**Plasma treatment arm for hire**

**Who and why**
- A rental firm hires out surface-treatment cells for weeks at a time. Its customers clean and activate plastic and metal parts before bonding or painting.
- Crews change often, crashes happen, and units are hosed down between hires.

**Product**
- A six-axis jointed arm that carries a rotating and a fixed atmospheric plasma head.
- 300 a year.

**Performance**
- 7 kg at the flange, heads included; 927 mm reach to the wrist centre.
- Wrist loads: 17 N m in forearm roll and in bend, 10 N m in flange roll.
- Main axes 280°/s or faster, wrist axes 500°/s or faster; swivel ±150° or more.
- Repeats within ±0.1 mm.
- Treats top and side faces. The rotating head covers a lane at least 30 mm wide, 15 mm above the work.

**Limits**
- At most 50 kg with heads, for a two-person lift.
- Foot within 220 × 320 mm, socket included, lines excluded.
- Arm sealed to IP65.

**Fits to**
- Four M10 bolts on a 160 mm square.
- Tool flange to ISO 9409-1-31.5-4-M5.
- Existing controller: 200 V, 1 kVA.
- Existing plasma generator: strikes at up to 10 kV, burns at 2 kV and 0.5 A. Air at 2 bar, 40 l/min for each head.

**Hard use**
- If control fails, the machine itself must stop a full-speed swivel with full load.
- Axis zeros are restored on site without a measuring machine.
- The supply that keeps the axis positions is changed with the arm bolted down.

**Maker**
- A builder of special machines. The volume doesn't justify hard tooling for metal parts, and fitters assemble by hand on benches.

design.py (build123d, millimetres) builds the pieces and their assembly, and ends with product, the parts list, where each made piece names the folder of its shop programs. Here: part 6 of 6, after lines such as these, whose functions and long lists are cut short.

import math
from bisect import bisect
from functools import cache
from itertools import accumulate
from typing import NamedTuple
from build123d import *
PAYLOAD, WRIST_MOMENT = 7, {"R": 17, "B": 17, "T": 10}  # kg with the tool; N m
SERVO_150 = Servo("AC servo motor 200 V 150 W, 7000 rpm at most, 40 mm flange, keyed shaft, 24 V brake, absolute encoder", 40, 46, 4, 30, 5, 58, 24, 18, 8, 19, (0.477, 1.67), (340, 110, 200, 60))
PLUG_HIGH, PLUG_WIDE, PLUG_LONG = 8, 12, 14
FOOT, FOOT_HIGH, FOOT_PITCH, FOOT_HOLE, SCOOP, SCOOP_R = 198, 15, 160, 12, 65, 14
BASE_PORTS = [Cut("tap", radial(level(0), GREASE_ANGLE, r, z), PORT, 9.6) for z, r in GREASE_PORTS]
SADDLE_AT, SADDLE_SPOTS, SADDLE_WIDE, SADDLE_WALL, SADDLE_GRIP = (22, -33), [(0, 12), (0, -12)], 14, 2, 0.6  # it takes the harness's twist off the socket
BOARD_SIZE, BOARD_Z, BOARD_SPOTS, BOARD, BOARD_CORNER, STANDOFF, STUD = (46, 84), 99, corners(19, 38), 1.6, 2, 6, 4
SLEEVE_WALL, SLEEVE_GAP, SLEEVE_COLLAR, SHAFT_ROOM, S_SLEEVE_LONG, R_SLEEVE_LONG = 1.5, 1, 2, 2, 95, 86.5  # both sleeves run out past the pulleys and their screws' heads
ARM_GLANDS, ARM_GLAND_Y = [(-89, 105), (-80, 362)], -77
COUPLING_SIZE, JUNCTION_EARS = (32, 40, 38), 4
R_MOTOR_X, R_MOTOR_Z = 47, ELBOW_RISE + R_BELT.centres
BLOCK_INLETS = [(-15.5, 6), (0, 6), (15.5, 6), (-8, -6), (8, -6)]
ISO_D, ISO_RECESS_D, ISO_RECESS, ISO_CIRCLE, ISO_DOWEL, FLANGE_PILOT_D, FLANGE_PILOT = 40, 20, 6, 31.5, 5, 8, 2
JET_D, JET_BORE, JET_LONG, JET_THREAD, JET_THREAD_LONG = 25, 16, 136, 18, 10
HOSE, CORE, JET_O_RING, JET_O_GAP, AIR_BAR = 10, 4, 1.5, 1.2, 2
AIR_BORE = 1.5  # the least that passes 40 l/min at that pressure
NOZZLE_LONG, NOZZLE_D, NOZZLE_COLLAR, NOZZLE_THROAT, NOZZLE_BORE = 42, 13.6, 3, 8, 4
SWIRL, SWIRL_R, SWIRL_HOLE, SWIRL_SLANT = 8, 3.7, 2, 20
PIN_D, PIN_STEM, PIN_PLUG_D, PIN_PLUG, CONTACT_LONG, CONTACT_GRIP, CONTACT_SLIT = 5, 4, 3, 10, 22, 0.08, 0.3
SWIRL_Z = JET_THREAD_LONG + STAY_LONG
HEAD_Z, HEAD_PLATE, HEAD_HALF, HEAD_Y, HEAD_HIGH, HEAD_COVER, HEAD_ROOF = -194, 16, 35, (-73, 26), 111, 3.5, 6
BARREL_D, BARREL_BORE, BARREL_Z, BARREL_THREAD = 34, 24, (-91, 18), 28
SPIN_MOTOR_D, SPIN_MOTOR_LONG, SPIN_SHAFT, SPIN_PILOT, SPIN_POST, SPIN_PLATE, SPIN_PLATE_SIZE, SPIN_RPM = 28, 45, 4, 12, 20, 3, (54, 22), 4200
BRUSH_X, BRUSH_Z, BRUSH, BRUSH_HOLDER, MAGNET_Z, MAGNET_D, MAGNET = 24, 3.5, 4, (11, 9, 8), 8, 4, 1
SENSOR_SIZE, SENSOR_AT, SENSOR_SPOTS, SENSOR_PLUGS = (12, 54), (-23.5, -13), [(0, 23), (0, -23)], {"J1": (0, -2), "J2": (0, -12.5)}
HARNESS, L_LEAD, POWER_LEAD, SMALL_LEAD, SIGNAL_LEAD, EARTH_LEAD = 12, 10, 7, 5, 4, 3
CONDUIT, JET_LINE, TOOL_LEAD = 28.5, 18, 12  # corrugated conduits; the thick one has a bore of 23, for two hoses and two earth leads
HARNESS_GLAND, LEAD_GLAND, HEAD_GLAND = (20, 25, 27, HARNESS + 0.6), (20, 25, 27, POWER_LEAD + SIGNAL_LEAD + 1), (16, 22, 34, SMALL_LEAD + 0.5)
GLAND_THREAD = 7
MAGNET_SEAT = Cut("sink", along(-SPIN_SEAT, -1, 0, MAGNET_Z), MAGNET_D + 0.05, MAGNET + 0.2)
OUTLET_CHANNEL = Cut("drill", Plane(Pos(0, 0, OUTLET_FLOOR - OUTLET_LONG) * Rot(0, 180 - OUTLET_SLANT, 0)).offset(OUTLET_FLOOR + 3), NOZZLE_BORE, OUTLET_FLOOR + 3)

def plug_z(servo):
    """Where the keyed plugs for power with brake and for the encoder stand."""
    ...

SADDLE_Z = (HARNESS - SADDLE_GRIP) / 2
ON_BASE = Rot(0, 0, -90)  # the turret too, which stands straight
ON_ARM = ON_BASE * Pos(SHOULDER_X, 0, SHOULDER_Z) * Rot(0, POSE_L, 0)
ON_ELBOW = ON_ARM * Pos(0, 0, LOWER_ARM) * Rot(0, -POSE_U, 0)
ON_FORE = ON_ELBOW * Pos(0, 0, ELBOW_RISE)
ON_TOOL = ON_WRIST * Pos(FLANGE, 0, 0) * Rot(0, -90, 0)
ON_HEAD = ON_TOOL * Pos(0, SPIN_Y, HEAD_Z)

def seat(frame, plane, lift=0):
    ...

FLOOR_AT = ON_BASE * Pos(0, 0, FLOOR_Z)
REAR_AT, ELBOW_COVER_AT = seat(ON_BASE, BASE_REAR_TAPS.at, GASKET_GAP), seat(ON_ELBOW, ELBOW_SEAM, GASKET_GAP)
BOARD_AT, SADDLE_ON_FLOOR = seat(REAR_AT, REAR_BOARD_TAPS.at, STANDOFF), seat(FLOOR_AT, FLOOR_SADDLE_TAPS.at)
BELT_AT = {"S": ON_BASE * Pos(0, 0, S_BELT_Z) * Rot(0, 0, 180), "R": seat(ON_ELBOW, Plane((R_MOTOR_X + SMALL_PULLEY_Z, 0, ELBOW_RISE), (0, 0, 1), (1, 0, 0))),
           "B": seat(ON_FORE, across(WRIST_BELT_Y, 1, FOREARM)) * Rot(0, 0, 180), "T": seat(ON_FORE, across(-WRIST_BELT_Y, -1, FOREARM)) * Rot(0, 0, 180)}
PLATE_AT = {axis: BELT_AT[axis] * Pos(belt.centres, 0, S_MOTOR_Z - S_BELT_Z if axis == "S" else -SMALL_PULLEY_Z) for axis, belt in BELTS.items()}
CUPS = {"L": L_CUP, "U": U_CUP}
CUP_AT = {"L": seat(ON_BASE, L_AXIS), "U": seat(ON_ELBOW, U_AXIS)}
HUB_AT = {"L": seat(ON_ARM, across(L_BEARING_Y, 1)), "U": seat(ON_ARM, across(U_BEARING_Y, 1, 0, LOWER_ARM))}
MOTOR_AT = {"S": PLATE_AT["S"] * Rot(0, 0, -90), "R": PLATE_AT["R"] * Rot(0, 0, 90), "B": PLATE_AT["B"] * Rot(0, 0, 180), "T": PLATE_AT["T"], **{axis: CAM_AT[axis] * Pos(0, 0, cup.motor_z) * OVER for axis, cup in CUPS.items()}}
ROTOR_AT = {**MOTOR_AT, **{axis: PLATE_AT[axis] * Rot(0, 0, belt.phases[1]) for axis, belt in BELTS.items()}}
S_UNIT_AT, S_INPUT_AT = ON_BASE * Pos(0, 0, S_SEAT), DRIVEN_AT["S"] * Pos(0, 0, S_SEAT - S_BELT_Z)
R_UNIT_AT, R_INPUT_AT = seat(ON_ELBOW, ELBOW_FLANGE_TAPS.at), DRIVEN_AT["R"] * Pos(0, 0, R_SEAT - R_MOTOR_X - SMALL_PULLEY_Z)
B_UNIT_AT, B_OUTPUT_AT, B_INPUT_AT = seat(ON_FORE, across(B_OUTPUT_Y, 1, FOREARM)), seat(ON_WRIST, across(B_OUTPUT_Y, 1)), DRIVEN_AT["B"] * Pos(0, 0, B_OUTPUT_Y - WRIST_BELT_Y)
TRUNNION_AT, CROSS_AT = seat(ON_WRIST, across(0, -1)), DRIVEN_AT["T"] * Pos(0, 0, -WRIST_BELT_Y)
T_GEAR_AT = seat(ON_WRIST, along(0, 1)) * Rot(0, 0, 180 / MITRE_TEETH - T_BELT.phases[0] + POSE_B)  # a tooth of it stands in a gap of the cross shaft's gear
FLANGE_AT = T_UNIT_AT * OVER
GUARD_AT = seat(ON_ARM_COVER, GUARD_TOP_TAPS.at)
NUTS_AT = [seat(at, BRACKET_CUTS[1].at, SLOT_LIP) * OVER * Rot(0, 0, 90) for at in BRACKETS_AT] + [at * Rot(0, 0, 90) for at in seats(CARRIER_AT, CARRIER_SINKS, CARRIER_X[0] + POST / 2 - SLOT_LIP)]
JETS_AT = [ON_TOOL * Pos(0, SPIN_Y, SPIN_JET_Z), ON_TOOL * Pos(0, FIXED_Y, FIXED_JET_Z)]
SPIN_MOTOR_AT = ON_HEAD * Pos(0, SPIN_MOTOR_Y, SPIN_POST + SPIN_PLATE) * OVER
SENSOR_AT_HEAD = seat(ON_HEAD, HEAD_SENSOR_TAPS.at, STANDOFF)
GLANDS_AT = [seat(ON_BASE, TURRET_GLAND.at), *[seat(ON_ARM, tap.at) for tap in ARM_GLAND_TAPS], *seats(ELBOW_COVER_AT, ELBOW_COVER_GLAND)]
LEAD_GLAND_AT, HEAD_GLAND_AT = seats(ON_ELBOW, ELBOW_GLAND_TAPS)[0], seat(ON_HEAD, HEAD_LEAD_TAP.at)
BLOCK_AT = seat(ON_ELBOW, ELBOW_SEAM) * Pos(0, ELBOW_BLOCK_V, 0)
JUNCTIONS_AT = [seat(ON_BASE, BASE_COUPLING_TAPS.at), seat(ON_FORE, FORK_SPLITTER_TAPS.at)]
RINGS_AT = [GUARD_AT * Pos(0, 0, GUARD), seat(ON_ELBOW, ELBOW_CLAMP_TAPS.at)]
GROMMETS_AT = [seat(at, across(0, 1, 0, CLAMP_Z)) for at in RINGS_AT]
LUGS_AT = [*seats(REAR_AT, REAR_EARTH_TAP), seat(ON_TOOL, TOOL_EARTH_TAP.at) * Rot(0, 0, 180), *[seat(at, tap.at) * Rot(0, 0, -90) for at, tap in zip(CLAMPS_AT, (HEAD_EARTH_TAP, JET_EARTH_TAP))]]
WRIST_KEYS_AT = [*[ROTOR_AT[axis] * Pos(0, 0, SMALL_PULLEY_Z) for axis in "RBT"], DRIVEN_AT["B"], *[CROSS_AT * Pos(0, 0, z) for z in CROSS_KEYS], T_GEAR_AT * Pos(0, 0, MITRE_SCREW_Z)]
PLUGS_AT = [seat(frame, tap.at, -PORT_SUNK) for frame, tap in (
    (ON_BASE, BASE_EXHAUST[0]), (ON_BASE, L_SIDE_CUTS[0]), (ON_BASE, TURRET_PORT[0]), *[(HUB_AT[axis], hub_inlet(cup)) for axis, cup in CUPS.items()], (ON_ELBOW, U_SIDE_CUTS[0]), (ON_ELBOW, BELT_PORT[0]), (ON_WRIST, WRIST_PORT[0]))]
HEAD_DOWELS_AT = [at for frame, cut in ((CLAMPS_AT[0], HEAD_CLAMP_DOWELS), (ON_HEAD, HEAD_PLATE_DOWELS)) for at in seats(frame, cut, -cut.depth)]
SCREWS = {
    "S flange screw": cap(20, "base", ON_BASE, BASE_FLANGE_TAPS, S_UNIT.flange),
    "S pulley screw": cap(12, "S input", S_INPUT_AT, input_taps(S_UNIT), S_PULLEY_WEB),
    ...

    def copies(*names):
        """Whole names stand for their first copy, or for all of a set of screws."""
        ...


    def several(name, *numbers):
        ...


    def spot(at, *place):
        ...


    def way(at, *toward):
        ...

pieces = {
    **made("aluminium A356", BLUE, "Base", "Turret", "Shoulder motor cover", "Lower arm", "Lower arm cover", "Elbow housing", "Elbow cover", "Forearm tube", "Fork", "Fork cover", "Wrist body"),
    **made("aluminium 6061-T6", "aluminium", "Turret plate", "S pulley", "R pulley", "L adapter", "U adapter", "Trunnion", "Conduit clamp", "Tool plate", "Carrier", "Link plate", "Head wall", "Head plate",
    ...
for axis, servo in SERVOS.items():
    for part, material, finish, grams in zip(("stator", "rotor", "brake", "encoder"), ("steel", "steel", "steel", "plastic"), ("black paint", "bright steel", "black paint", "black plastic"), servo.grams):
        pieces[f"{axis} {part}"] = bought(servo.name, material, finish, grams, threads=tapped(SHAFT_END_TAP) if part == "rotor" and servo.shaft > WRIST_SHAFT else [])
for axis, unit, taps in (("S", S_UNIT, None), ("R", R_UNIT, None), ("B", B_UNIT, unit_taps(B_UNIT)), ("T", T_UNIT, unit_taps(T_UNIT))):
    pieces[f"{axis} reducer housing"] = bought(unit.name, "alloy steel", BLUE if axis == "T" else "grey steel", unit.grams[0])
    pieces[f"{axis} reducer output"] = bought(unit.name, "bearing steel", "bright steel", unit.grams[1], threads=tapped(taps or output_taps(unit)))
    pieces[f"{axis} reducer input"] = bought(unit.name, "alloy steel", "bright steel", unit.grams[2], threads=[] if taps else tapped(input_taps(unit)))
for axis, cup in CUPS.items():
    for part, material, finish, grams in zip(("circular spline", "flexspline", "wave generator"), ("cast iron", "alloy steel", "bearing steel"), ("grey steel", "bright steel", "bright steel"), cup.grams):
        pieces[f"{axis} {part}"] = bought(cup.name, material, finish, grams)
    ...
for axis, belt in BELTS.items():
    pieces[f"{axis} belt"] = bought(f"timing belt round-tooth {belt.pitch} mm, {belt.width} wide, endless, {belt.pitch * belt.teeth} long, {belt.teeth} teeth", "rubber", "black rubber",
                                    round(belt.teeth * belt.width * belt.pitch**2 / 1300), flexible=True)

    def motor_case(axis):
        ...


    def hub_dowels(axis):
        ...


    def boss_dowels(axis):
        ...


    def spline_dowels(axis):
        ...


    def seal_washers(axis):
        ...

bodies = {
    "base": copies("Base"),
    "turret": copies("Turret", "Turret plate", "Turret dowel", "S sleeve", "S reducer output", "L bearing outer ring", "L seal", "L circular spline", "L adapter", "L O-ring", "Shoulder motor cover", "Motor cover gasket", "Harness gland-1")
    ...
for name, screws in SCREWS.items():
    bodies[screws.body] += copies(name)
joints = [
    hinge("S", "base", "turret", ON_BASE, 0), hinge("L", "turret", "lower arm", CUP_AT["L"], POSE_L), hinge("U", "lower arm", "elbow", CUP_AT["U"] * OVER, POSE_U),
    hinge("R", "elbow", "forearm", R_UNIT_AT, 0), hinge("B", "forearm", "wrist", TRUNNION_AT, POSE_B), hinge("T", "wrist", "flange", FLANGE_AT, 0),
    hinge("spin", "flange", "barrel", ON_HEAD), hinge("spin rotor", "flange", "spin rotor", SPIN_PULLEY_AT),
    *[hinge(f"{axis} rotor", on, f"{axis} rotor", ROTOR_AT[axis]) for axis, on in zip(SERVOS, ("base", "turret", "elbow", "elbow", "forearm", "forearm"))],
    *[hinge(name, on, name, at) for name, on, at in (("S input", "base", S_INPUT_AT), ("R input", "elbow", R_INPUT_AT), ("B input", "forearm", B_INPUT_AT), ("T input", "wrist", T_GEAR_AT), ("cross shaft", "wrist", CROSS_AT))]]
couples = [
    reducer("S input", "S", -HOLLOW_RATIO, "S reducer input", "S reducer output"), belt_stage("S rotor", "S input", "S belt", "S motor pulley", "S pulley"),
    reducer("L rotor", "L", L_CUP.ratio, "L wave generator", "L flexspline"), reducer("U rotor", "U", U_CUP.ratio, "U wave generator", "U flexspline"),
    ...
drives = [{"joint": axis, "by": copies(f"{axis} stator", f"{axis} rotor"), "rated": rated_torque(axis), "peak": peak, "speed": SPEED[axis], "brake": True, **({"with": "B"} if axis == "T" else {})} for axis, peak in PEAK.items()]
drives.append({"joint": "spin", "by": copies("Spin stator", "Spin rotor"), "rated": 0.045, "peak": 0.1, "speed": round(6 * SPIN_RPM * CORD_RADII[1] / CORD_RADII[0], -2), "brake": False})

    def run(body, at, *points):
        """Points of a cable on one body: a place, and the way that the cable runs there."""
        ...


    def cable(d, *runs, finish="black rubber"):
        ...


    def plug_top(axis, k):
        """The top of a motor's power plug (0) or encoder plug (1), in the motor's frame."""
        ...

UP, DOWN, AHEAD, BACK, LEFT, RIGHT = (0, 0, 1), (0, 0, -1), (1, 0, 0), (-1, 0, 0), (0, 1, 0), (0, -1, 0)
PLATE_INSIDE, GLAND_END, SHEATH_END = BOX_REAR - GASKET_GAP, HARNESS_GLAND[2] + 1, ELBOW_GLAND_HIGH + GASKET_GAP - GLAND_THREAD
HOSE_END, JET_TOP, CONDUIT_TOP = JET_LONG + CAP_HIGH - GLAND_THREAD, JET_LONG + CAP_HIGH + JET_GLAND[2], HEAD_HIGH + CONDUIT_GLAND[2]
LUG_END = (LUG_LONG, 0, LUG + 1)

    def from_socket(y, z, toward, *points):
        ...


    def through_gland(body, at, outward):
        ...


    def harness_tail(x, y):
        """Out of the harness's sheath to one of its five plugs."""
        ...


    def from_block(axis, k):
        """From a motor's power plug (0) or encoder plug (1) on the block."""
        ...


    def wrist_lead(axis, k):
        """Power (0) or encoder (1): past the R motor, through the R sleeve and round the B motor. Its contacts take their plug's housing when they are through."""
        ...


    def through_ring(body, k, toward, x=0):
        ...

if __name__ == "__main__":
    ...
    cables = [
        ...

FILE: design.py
        # The harness: in a bow to its saddle; in a slack turn and up the S bore, which spreads the twist over half a metre; in a loop past the shoulder, up the lower arm, and in a loop past the elbow
        cable(HARNESS, from_socket(-24, -1, (1, -0.6, 1), ((-106, -39, 75), (1, -0.6, 0.8)), ((-67, -53, 82), (1, -0.2, -0.3)), ((-34, -52, 51), (0.4, 0.2, -1)), ((-14, -39, 21), (1, 0.5, -0.7))),
              run("base", SADDLE_ON_FLOOR, *[((end * SADDLE_WIDE / 2, 0, SADDLE_Z), AHEAD) for end in (-1, 1)]),
              run("base", ON_BASE, ((65, -18, 19), (0.9, 1, 0.3)), ((74, 27, 35), (-0.4, 1, 0.4)), ((28, 55, 59), (-1, -0.1, 0.4)), ((-10, 22, 89), (-0.2, -1, 0.8)), ((-9, 0, 134), UP)),
              run("turret", ON_BASE, ((-1, -6, 230), UP)), through_gland("turret", GLANDS_AT[0], True), run("turret", ON_BASE, ((-264, -48, 448), (0.35, -0.25, 1))),
              through_gland("lower arm", GLANDS_AT[1], False), run("lower arm", ON_ARM, ((-24, ARM_GLAND_Y, 158), UP), ((-18, ARM_GLAND_Y, 312), UP)), through_gland("lower arm", GLANDS_AT[2], True),
              run("lower arm", ON_ARM, ((-375, -40, 310), (0.1, 1, -0.8))), run("elbow", GLANDS_AT[3], ((0, 0, GLAND_END), DOWN), ((0, 0, -GLAND_THREAD), DOWN))),
        *[harness_tail(*inlet) for inlet in BLOCK_INLETS],
        # U and R power and encoders
        cable(POWER_LEAD, from_block("U", 0), run("elbow", ON_ELBOW, ((-42, 23, 62), (1, 0, 0.5)), ((-19, 29, 70), (1, 0.8, 0.3))), run("elbow", LEAD_GLAND_AT, ((2, 0, -3), UP), ((2, 0, LEAD_GLAND[2]), UP)),
              run("elbow", MOTOR_AT["U"], (plug_top("U", 0), (-1, -0.3, 0.8)))),
        cable(SIGNAL_LEAD, from_block("U", 1), run("elbow", ON_ELBOW, ((-57, 23, 70), (1, 0.3, 0.6)), ((-28, 29, 75), (1, 0.5, -0.1))), run("elbow", LEAD_GLAND_AT, ((-3.5, 0, -5), UP), ((-3.5, 0, LEAD_GLAND[2]), UP)),
              run("elbow", MOTOR_AT["U"], (plug_top("U", 1), (-1, -0.6, 0.2)))),

        cable(SMALL_LEAD, from_block("R", 0), run("elbow", ON_ELBOW, ((-49, -25, 55), (1, -0.4, 0.5)), ((R_MOTOR_X + plug_z(SERVO_150)[0], -24, R_MOTOR_Z - PLUG_WIDE / 2), (0.7, 0.2, 1)))),
        cable(SIGNAL_LEAD, from_block("R", 1), run("elbow", ON_ELBOW, ((-57, -19, 56), (1, -0.2, 0.6)), ((R_MOTOR_X + plug_z(SERVO_150)[1], -24, R_MOTOR_Z - PLUG_WIDE / 2), (0.7, -0.3, 1)))),
        # B and T power and encoders
        *[wrist_lead(axis, k) for axis in "BT" for k in (0, 1)],
        # The plasma conduit: a service loop beside the base lets it follow the swivel, and it slides in its two rings. The thin conduit is tied beside it.
        cable(CONDUIT, run("base", JUNCTIONS_AT[0], ((-COUPLING_SIZE[0] / 2, 0, 23), BACK)), run("base", ON_BASE, ((-385, -155, 115), (0, -1, -0.6))), run("turret", ON_BASE, ((-185, -305, 55), (1, 0.2, 0.3))),
              run("lower arm", ON_ARM, ((-40, -176, 110), (-0.1, 0.1, 1))), through_ring("lower arm", 0, LEFT), run("elbow", ON_ELBOW, ((-105, -106, 48), (-0.7, 1, 1))), through_ring("elbow", 1, RIGHT), run("forearm", JUNCTIONS_AT[1], ((0, COUPLING_SIZE[1] / 2, 19), (0, -1, -0.5)))),
        cable(TOOL_LEAD, run("base", JUNCTIONS_AT[0], ((0, -COUPLING_SIZE[1] / 2, 23), (-0.9, -1, 0.5))), run("base", ON_BASE, ((-350, -110, 120), (-0.4, -1, -0.3))), run("turret", ON_BASE, ((-200, -280, 80), (1, 0.1, 0.4))),
              run("lower arm", ON_ARM, ((-46, -143, 112), (-0.1, 0, 1))), through_ring("lower arm", 0, LEFT, -26), run("elbow", ON_ELBOW, ((-129, -103, 64), (-0.5, 1, 1))), through_ring("elbow", 1, RIGHT, 26), run("forearm", JUNCTIONS_AT[1], ((COUPLING_SIZE[0] / 2, 10, 26), (-0.6, -1, -0.3)))),
        # The branches to the heads. Within the soft limits the grey one, 405 long, needs 385; the black one, 580 long with its service loop under the forearm, needs 480
        cable(JET_LINE, run("forearm", JUNCTIONS_AT[1], ((0, -COUPLING_SIZE[1] / 2, 20), RIGHT)), run("forearm", ON_FORE, ((419, 18, 74), (1, 0.4, -0.4))),
              run("wrist", ON_FORE, ((507, -8, 7), (0.4, -1, -0.8)), ((495, -57, -34), (-1, -0.9, -0.9))), run("flange", ON_TOOL, ((23, -69, 22), (-1, 0.3, -0.9))), run("flange", ON_HEAD, ((0, 0, CONDUIT_TOP), DOWN)), finish="grey plastic"),
        cable(JET_LINE, run("forearm", JUNCTIONS_AT[1], ((-COUPLING_SIZE[0] / 2, 0, 22), BACK)),
              run("forearm", ON_FORE, ((282, -74, 74), (-1, -0.7, -0.1)), ((222, -85, 56), (-1, 0.3, -0.5)), ((181, -57, -22), (0.1, 0.1, -1)), ((240, -49, -91), (1, 0.1, -0.3)), ((320, -36, -89), (1, 0.5, 0))),
              run("flange", ON_TOOL, ((-23, 23, -56), (0.8, 1, -0.8))), run("flange", JETS_AT[1], ((0, 0, JET_TOP), DOWN))),
        # Out of each branch comes the air hose, which ends in the jet's gland; the core runs on to its contact, and the earth lead to the clamp
        cable(HOSE, run("flange", ON_HEAD, ((-1.5, 0, CONDUIT_TOP), DOWN), ((-1.5, 0, HEAD_HIGH - GLAND_THREAD), DOWN)), run("flange", JETS_AT[0], ((0, 0, JET_TOP), DOWN), ((0, 0, HOSE_END), DOWN))),
        cable(HOSE, run("flange", JETS_AT[1], ((0, 0, JET_TOP), DOWN), ((0, 0, HOSE_END), DOWN))),
        *[cable(CORE, run("flange", at, ((0, 0, HOSE_END), DOWN), ((0, 0, SWIRL_Z + SWIRL + CONTACT_LONG), DOWN)), finish="red rubber") for at in JETS_AT],
        cable(EARTH_LEAD, run("flange", ON_HEAD, ((5.2, 0, CONDUIT_TOP), DOWN), ((5.2, 0, HEAD_HIGH - GLAND_THREAD - 1), DOWN), ((16, 6, 79), DOWN)), run("flange", LUGS_AT[2], (LUG_END, BACK)), finish="green plastic"),
        cable(EARTH_LEAD, run("flange", JETS_AT[1], ((-9, 0, JET_TOP + 4), (-1, -0.3, -0.4))), run("flange", LUGS_AT[3], (LUG_END, (-1, 0, -0.2)))),
        # The brush joins the turning nozzle to the jet's tube
        cable(EARTH_LEAD, run("flange", ON_HEAD, ((BRUSH_X + 1, -2, BRUSH_HOLDER[2]), UP), ((BRUSH_X + 1, -8, 50), UP)), run("flange", LUGS_AT[2], (LUG_END, BACK)), finish="copper"),
        # The tool's earth, in a loop beside the fork, and the supply of the rotating head: to the sensor board, and on to the spin motor. Both are some 410 long to the tool, and need 375
        cable(SMALL_LEAD, run("forearm", JUNCTIONS_AT[1], ((COUPLING_SIZE[0] / 2, -8, 24), (1, 1, -0.7))), run("forearm", ON_FORE, ((258, 61, 48), (-0.3, 1, -1)), ((280, 96, 26), (1, 0.6, 0.1)), ((376, 83, 60), (1, -0.2, -0.7))),
              run("flange", ON_TOOL, ((-56, 99, 39), (-0.2, -0.1, -1))), run("flange", LUGS_AT[1], (LUG_END, (-1, 0, -0.6)))),
        cable(SMALL_LEAD, run("forearm", JUNCTIONS_AT[1], ((10, -COUPLING_SIZE[1] / 2, 8), RIGHT)), run("forearm", ON_FORE, ((471, 8, 47), (1, -0.2, -0.6))), run("flange", ON_TOOL, ((59, -47, 88), (0.2, -1, 0)), ((54, -92, 51), (0.6, -0.3, -1))),
              run("flange", HEAD_GLAND_AT, ((0, 0, HEAD_GLAND[2]), DOWN), ((0, 0, -12), DOWN)), run("flange", ON_HEAD, ((-3, -25, 66), (-1, 0, -1))), run("flange", SENSOR_AT_HEAD, ((*SENSOR_PLUGS["J1"], BOARD + PLUG_HIGH), DOWN))),
        cable(3, run("flange", SENSOR_AT_HEAD, ((*SENSOR_PLUGS["J2"], BOARD + PLUG_HIGH), UP)), run("flange", ON_HEAD, ((-22, -34, 68), (0.1, -0.3, 1)), ((-12, -45, 82), (1, -0.5, 0)), ((0, -50, SPIN_POST + SPIN_PLATE + SPIN_MOTOR_LONG), DOWN))),
    ]

    def put(at, travel, *names):
        """The pieces come along the z of a place; from below it if travel is negative."""
        return {"put": copies(*names), "from": way(at, 0, 0, travel), "travel": abs(travel)}

    def put_along(name, *moves):
        """The piece comes in several such moves, each a place and a travel."""
        return {"put": copies(name), "path": [[round(travel * v, 4) for v in way(at)] for at, travel in moves[::-1]]}

    def first(*names):
        return {"put": copies(*names)}

    def tighten(*names):
        return [put(SCREWS[name].places[0], SCREWS[name].length + 2, name) for name in names]

    def group(name, *steps):
        return {"group": name, "steps": list(steps)}

    def wound(name):
        # A toothed belt goes slack over its motor's pulley first; the driven pulley has no flanges and slides into the loop. The motor is then drawn back in its slots, and the plate's screws hold the tension.
        # The round belt is stretched on
        return {"put": copies(name), "in_place": "wound"}

    def keyed(at, name):
        return put(at * Rot(0, 90, 0), 10, name)

    def reducer_parts(axis):
        return [f"{axis} reducer {part}" for part in ("housing", "output", "input")]

    def bearing(name, k=1):
        return [f"{name} outer ring-{k}", f"{name} inner ring-{k}"]

    def motor_first(axis, key):
        return [first(*motor_case(axis), f"{axis} rotor"), keyed(ROTOR_AT[axis], key)]

    def belt_motor(axis, plate, pulley, key, *more):
        """Motor, plate and pulley are put together on the bench."""
        at = PLATE_AT[axis]
        return group(f"{axis} motor", *motor_first(axis, key), put(at, 35, plate), *tighten(f"{axis} motor screw"), put(at, 30, pulley), *tighten(f"{axis} set screw"), *more)

    def plug_port(k, travel=12):
        return put(PLUGS_AT[k - 1], travel, f"Taper plug-{k}")

    def cup_joint(axis, key, washer):
        at = CUP_AT[axis]
        return [put(at, -30, f"{axis} seal"), put(at, -20, *bearing(f"{axis} bearing")), *tighten(f"{axis} bearing screw"),
                group(f"{axis} output", first(f"{axis} hub"), put(at, -10, *hub_dowels(axis)), put(at, 10, *boss_dowels(axis))), put(at, -45, f"@{axis} output"),
                put(at, 40, f"{axis} circular spline"), put(at, 40, *spline_dowels(axis)), put(at, 65, f"{axis} flexspline"), put(at, 60, f"{axis} clamp ring"), *tighten(f"{axis} flexspline screw"),
                group(f"{axis} motor", *motor_first(axis, key), put(at, -45, f"{axis} adapter"), *tighten(f"{axis} motor screw"), put(at, -10, f"{axis} O-ring"), put(at, -25, f"{axis} wave generator"),
                      put(at, -10, washer), *tighten(f"{axis} shaft screw")),
                put(at, 90, f"@{axis} motor"), put(at, 10, *seal_washers(axis)), *tighten(f"{axis} adapter screw")]

    def jet_group(k, *shell):
        at = JETS_AT[k - 1]
        return [group(f"electrode {k}", first(f"Swirl insert-{k}"), put(at, -20, f"Electrode-{k}")),
                group(f"jet {k}", *shell, put(at, JET_LONG, f"Liner-{k}"), put(at, JET_LONG, f"Liner stay-{2 * k - 1}"), put(at, JET_LONG + 5, f"@electrode {k}"), put(at, 75, f"Liner stay-{2 * k}"),
                      put(at, 30, f"Jet O-ring-{k}"), put(at, 30, f"Stay spring-{k}"), put(at, 30, f"Jet cap-{k}"))]

    order = [
        first("Base"),
        belt_motor("S", "S motor plate", "S motor pulley", "Key-1"), put(ON_BASE, -170, "@S motor"), wound("S belt"),
        group("S reducer", first(*reducer_parts("S")), put(S_UNIT_AT, -20, "S pulley"), *tighten("S pulley screw")),
        put(S_UNIT_AT, 80, "@S reducer"), *tighten("S flange screw", "S plate screw"),
        group("floor", first("Floor plate"), put(FLOOR_AT, 10, "Harness saddle"), *tighten("Saddle screw")),
        put(FLOOR_AT, -10, "Floor gasket"), put(FLOOR_AT, -30, "@floor"), *tighten("Floor screw"),
        group("connectors", first("Connector plate"), put(REAR_AT, 20, "Socket"), put(REAR_AT, -10, "Battery", "Earth lug-1", *several("Standoff", 1, 2, 3, 4)), *tighten("Socket screw", "Battery screw", "Earth screw"),
              put(REAR_AT, -10, "Battery board"), *tighten("Board screw")),
        put(REAR_AT, 10, "Connector gasket"), put(REAR_AT, 25, "@connectors"), *tighten("Connector plate screw"),
        *[put(seat(ON_BASE, BASE_PORTS[0].at), 15, *several(name, 1, 2)) for name in ("Copper ring", "Port plug")], plug_port(1),
        put(ON_BASE, 50, "Stop pin"), put(ON_BASE, 20, "Conduit junction-1"), *tighten("Base junction screw"),
        put(ON_BASE, 10, "Turret plate"), *tighten("Turret plate screw"), put(ON_BASE, S_SLEEVE_LONG, "S sleeve", "Turret dowel"),
        put(ON_BASE, 45, "Turret"), *tighten("Turret screw"), put(GLANDS_AT[0], 15, "Harness gland-1"), put(CUP_AT["L"], -20, *several("Stopper bolt", 3, 4)), plug_port(2), plug_port(3),
        *cup_joint("L", "Key-2", "Shaft washer-1"), put(CUP_AT["L"], 150, "Motor cover gasket"), put(CUP_AT["L"], 150, "Shoulder motor cover"), *tighten("Motor cover screw"),
        put(HUB_AT["L"], -20, "Lower arm"), *tighten("L arm screw"), plug_port(4, 65), put(HUB_AT["U"], 20, *several("Stopper bolt", 1, 2)), put(GLANDS_AT[1], 15, "Harness gland-2", "Harness gland-3"),
        group("elbow", first("Elbow housing"), *cup_joint("U", "Key-3", "Shaft washer-2"),
              belt_motor("R", "Motor plate-1", "Motor pulley-1", "Wrist key-1", wound("R belt")), put(R_UNIT_AT, -150, "@R motor"),
              group("R reducer", first(*reducer_parts("R")), put(R_UNIT_AT, -15, "R pulley"), *tighten("R pulley screw")), put(R_UNIT_AT, 60, "@R reducer"), *tighten("R flange screw", "R plate screw"),
              plug_port(6), plug_port(7), put(LEAD_GLAND_AT, 15, "Lead gland"), put(BLOCK_AT, 10, "Harness block"), *tighten("Elbow block screw")),
        put(HUB_AT["U"], 30, "@elbow"), *tighten("U arm screw"), plug_port(5, 55),
        put(R_UNIT_AT, 55, "Forearm tube"), *tighten("Tube screw", "Grease screw"), put(R_UNIT_AT, 130, "R sleeve", "Fork dowel"), put(R_UNIT_AT, 15, "Fork"), *tighten("Fork screw", "Blanking screw"),
        put(ON_FORE, 100, "Hatch gasket"), put(ON_FORE, 100, "Hatch"), *tighten("Hatch screw"),
        # The wrist body goes in close to the right cheek, so that its dowels pass the left one; the screws then draw the reducer's output on to them.
        group("wrist", first("Wrist body"), put(B_UNIT_AT, 10, *several("Output dowel", 1, 2)), plug_port(8)), put_along("@wrist", (T_GEAR_AT, 90), (TRUNNION_AT, 1.25)),
        group("B reducer", first(*reducer_parts("B")), keyed(WRIST_KEYS_AT[3], "Wrist key-4")), put(B_UNIT_AT, 40, "@B reducer"), *tighten("B reducer screw", "B output screw"),
        group("T reducer", first(*reducer_parts("T")), keyed(T_GEAR_AT, "Wrist key-7"), put(T_GEAR_AT, -20, "Mitre gear-2"), *tighten("T gear set screw")),
        put(T_GEAR_AT, 65, "@T reducer"), *tighten("T reducer screw"),
        group("trunnion", first("Trunnion"), put(TRUNNION_AT, -10, *bearing("Cross bearing", 1)), put(TRUNNION_AT, 45, "Cross shaft"), put(TRUNNION_AT, 30, *bearing("Cross bearing", 2)),
              put(TRUNNION_AT, -20, "Gear shim"), put(TRUNNION_AT, 20, "Pulley spacer"), keyed(CROSS_AT, "Wrist key-5"), keyed(CROSS_AT, "Wrist key-6"),
              put(TRUNNION_AT, -20, "Mitre gear-1"), *tighten("Cross gear set screw"), put(TRUNNION_AT, -45, *bearing("Support bearing"))),
        put(TRUNNION_AT, 50, "@trunnion"), *tighten("Trunnion screw"),
        *[step for k, axis in enumerate("BT", 1) for step in (
            put(BELT_AT[axis], 15, f"{axis} pulley"), *tighten(f"{axis} pulley set screw"), belt_motor(axis, f"Motor plate-{k + 1}", f"Motor pulley-{k + 1}", f"Wrist key-{k + 1}"),
            put(BELT_AT[axis], 110, f"@{axis} motor"), wound(f"{axis} belt"), *tighten(f"{axis} plate screw"))],
        *[put(BELT_AT[axis], 30, f"Fork {name}-{k}") for k, axis in enumerate("BT", 1) for name in ("gasket", "cover")], *tighten("Left cover screw", "Right cover screw"),
        put(BLOCK_AT, 30, "Elbow gasket"), put(BLOCK_AT, 30, "Elbow cover"), *tighten("Elbow cover screw"), put(GLANDS_AT[3], 15, "Harness gland-4"),
        put(GUARD_AT, 10, "Arm cover gasket"), put(GUARD_AT, 20, "Lower arm cover"), *tighten("Arm cover screw"), put(GUARD_AT, 10, "Conduit guard"), put(GUARD_AT, 25, "Conduit clamp-1"), *tighten("Guard screw", "Arm ring screw"),
        put(RINGS_AT[1], 10, "Conduit clamp-2", "Conduit junction-2"), *tighten("Elbow ring screw", "Fork junction screw"), *[put(at, 25, f"Grommet-{k}") for k, at in enumerate(GROMMETS_AT, 1)],
        group("flange", first("Tool flange"), put(FLANGE_AT, 15, "Tool dowel"), put(FLANGE_AT, -10, *several("Output dowel", 3, 4))),
        put(FLANGE_AT, 15, "@flange"), *tighten("Flange screw"), put(FLANGE_AT, 15, "Tool plate"), put(LUGS_AT[1], 10, "Earth lug-2"), *tighten("Tool plate screw", "Tool earth screw"),
        group("rotor", first("Barrel"), put(ON_HEAD, 70, *bearing("Spindle bearing", 1)), put(ON_HEAD, 65, "Bearing spacer"), put(ON_HEAD, 45, *bearing("Spindle bearing", 2)),
              put(ON_HEAD, 40, "Circlip"), put(ON_HEAD, 10, "Spindle seal"), put(seat(ON_HEAD, MAGNET_SEAT.at), 5, "Magnet")),
        group("spindle", first("Spindle housing"), put(ON_HEAD, 80, "@rotor")),
        group("spin motor", first("Spin stator", "Spin rotor"), put(SPIN_MOTOR_AT, 25, "Spin motor plate"), *tighten("Spin motor screw"), put(SPIN_MOTOR_AT, 15, "Spin pulley"), *tighten("Spin set screw")),
        *jet_group(1, first("Head tube")), *jet_group(2, first("Jet tube"), put(JETS_AT[1], -15, "Jet nozzle")),
        group("wall", first("Head clamp"), put(HEAD_DOWELS_AT[0], 10, *several("Head dowel", 1, 2)), put(HEAD_DOWELS_AT[0], 10, "Head wall"), put(LUGS_AT[2], 10, "Earth lug-3"), *tighten("Head clamp screw", "Head earth screw")),
        group("rotating head", first("Head plate"), put(ON_HEAD, 10, *several("Head dowel", 3, 4)), put(ON_HEAD, -45, "@spindle"), *tighten("Spindle screw"), put(ON_HEAD, 25, *several("Standoff", 5, 6), *several("Long standoff", 1, 2), "Earthing brush"),
              put(ON_HEAD, 20, "Sensor board"), *tighten("Brush screw", "Sensor screw"), put(ON_HEAD, 25, "@spin motor"), *tighten("Spin plate screw"), wound("Spin belt"),
              put(ON_HEAD, 20, "@wall"), *tighten("Head plate screw"), put(ON_HEAD, 195, "@jet 1"), *tighten("Head pinch screw"), put(ON_HEAD, 15, "Jet gland-1"), put(ON_HEAD, -20, "Rotary nozzle"),
              put(ON_HEAD, 10, "Gland plate"), *tighten("Gland plate screw"), put(ON_HEAD, 15, "Conduit gland")),
        group("link", first("Link plate"), put(ON_TOOL * Rot(-90, 0, 0), 10, "Jet clamp"), put(LUGS_AT[3], 10, "Earth lug-4"), *tighten("Link clamp screw", "Jet earth screw")),
        group("tool", first("Post"), put(ON_TOOL, 30, *several("Slot nut", 1, 2)), put(ON_TOOL, -25, "Slot nut-4"), put(ON_TOOL, 105, "Slot nut-3"),
              put(NUTS_AT[0], 10, "Bracket-1"), put(NUTS_AT[1], 10, "Bracket-2"), *tighten("Left post screw", "Right post screw"), put(NUTS_AT[2], 35, "Carrier"), *tighten("Carrier screw")),
        put(FLANGE_AT, 20, "@tool"), *tighten("Bracket screw"),
        put(ON_TOOL * Rot(-90, 0, 0), 20, "@link"), *tighten("Link screw"), put(ON_TOOL, -70, "@jet 2"), *tighten("Link pinch screw"), put(ON_TOOL, 15, "Jet gland-2"),
        put(ON_TOOL * Rot(90, 0, 0), 20, "@rotating head"), *tighten("Wall screw"),
        # Each line is plugged on to its electrode, and its gland is tightened on the screen; the head's cover then slides on past the line.
        put(ON_TOOL, 185, "Core contact-1"), put(ON_TOOL, 110, "Core contact-2"),
        put(ON_TOOL * Rot(90, 0, 0), 100, "Head cover"), put(ON_HEAD, 30, "Roof screw"), *tighten("Head cover screw"), put(ON_HEAD, 15, "Head gland"),
    ]

    pressed = [("Turret dowel", "Turret plate"), ("Fork dowel", "Forearm tube"), ("Tool dowel", "Tool flange"), ("L seal", "Turret"), ("U seal", "Elbow housing"), ("Spindle seal", "Barrel"),
               ("Support bearing inner ring", "Trunnion"), *[(dowel, f"{axis} hub") for axis in CUPS for dowel in hub_dowels(axis) + boss_dowels(axis)],
               *[(dowel, piece) for axis, casting in zip(CUPS, ("Turret", "Elbow housing")) for dowel in spline_dowels(axis) for piece in (casting, f"{axis} circular spline")], *[pair for k in (1, 2) for pair in (
                   (f"Cross bearing outer ring-{k}", "Trunnion"), (f"Cross bearing inner ring-{k}", "Cross shaft"), (f"Spindle bearing inner ring-{k}", "Barrel"),
                   (f"Output dowel-{k}", "Wrist body"), (f"Output dowel-{k + 2}", "Tool flange"), (f"Head dowel-{k}", "Head clamp"), (f"Head dowel-{k + 2}", "Head plate"))]]
    sealed = [("S reducer housing", "Base"), ("Turret plate", "S reducer output"), ("Turret plate", "Turret"), ("L stator", "L adapter"), ("U stator", "U adapter"), ("L hub", "Lower arm"), ("U hub", "Lower arm"),
              ("R reducer housing", "Elbow housing"), ("Forearm tube", "R reducer output"), ("Fork", "Forearm tube"), ("B reducer housing", "Fork"), ("B reducer output", "Wrist body"), ("T reducer housing", "Wrist body"),
              ("Trunnion", "Wrist body")]
    # All screws go in with thread locker, which also seals the threads that run through a wall.
    joins = {"press": pressed, "snap": [("S sleeve", "Turret plate"), ("R sleeve", "Forearm tube")], "glue": [("Magnet", "Barrel"), *sealed],
             "clamp": [("Head clamp", "Head tube"), ("Jet clamp", "Jet tube"), *[(f"Core contact-{k}", f"Electrode-{k}") for k in (1, 2)]]}
    # The dowel holes of these pairs are reamed through both pieces while they are bolted together, and each pair then stays a pair.
    reamed_together = [("Lower arm", "L hub"), ("Lower arm", "U hub")]

    mouths = [spot(ON_HEAD * Pos(0, 0, BARREL_Z[0]) * OUTLET_CHANNEL.at.location, 0, 0, -NOZZLE_BORE), spot(JETS_AT[1], 0, 0, 1 - NOZZLE_LONG)]
    flows = [{"of": "air", "bar": AIR_BAR, "in": spot(at, 0, 0, JET_TOP - 2), "out": mouth, "bore": AIR_BORE} for at, mouth in zip(JETS_AT, mouths)]

    product = {
        "name": "Plasma surface treatment arm",
        "yearly": 300,
        "pieces": pieces,
        "bodies": bodies,
        "joins": [copies(*pair) + [kind] for kind, pairs in joins.items() for pair in pairs],
        "joints": joints,
        "couples": couples,
        "drives": drives,
        "tools": [{"on": "Tool flange-1", "at": spot(ON_TOOL), "payload_kg": PAYLOAD}],
        "tolerances": {"together": reamed_together},
        "cables": cables,
        "order": order,
        "show": [
            {"move": {"S": -30, "L": 12, "U": -28, "B": 40, "T": -30, "spin": 1440}, "seconds": 1.3},
            {"move": {"S": 30, "T": 30, "spin": 3240}, "seconds": 1.4},
            {"move": {"L": -8, "U": -52, "B": 44, "T": -60, "spin": 4320}, "seconds": 0.9},
            {"move": {"S": -25, "R": 35, "B": 55, "T": -115, "spin": 5760}, "seconds": 1.3},
            {"move": {"S": 0, "L": 0, "U": 0, "R": 0, "B": 0, "T": 0, "spin": 7200}, "seconds": 1.3}],
        "stands": False,
        "mounted": ["Base-1"],
        "spec": {"grams": 37000 + 3500, "volts": 200, "watts": 1000, "mates": [["Base-1", f"holes {FOOT_PITCH}"], ["Tool flange-1", f"PCD {ISO_CIRCLE}"]], "flows": flows,
                 "loads": [{"joint": axis, "newton_metres": moment} for axis, moment in WRIST_MOMENT.items()]},
    }
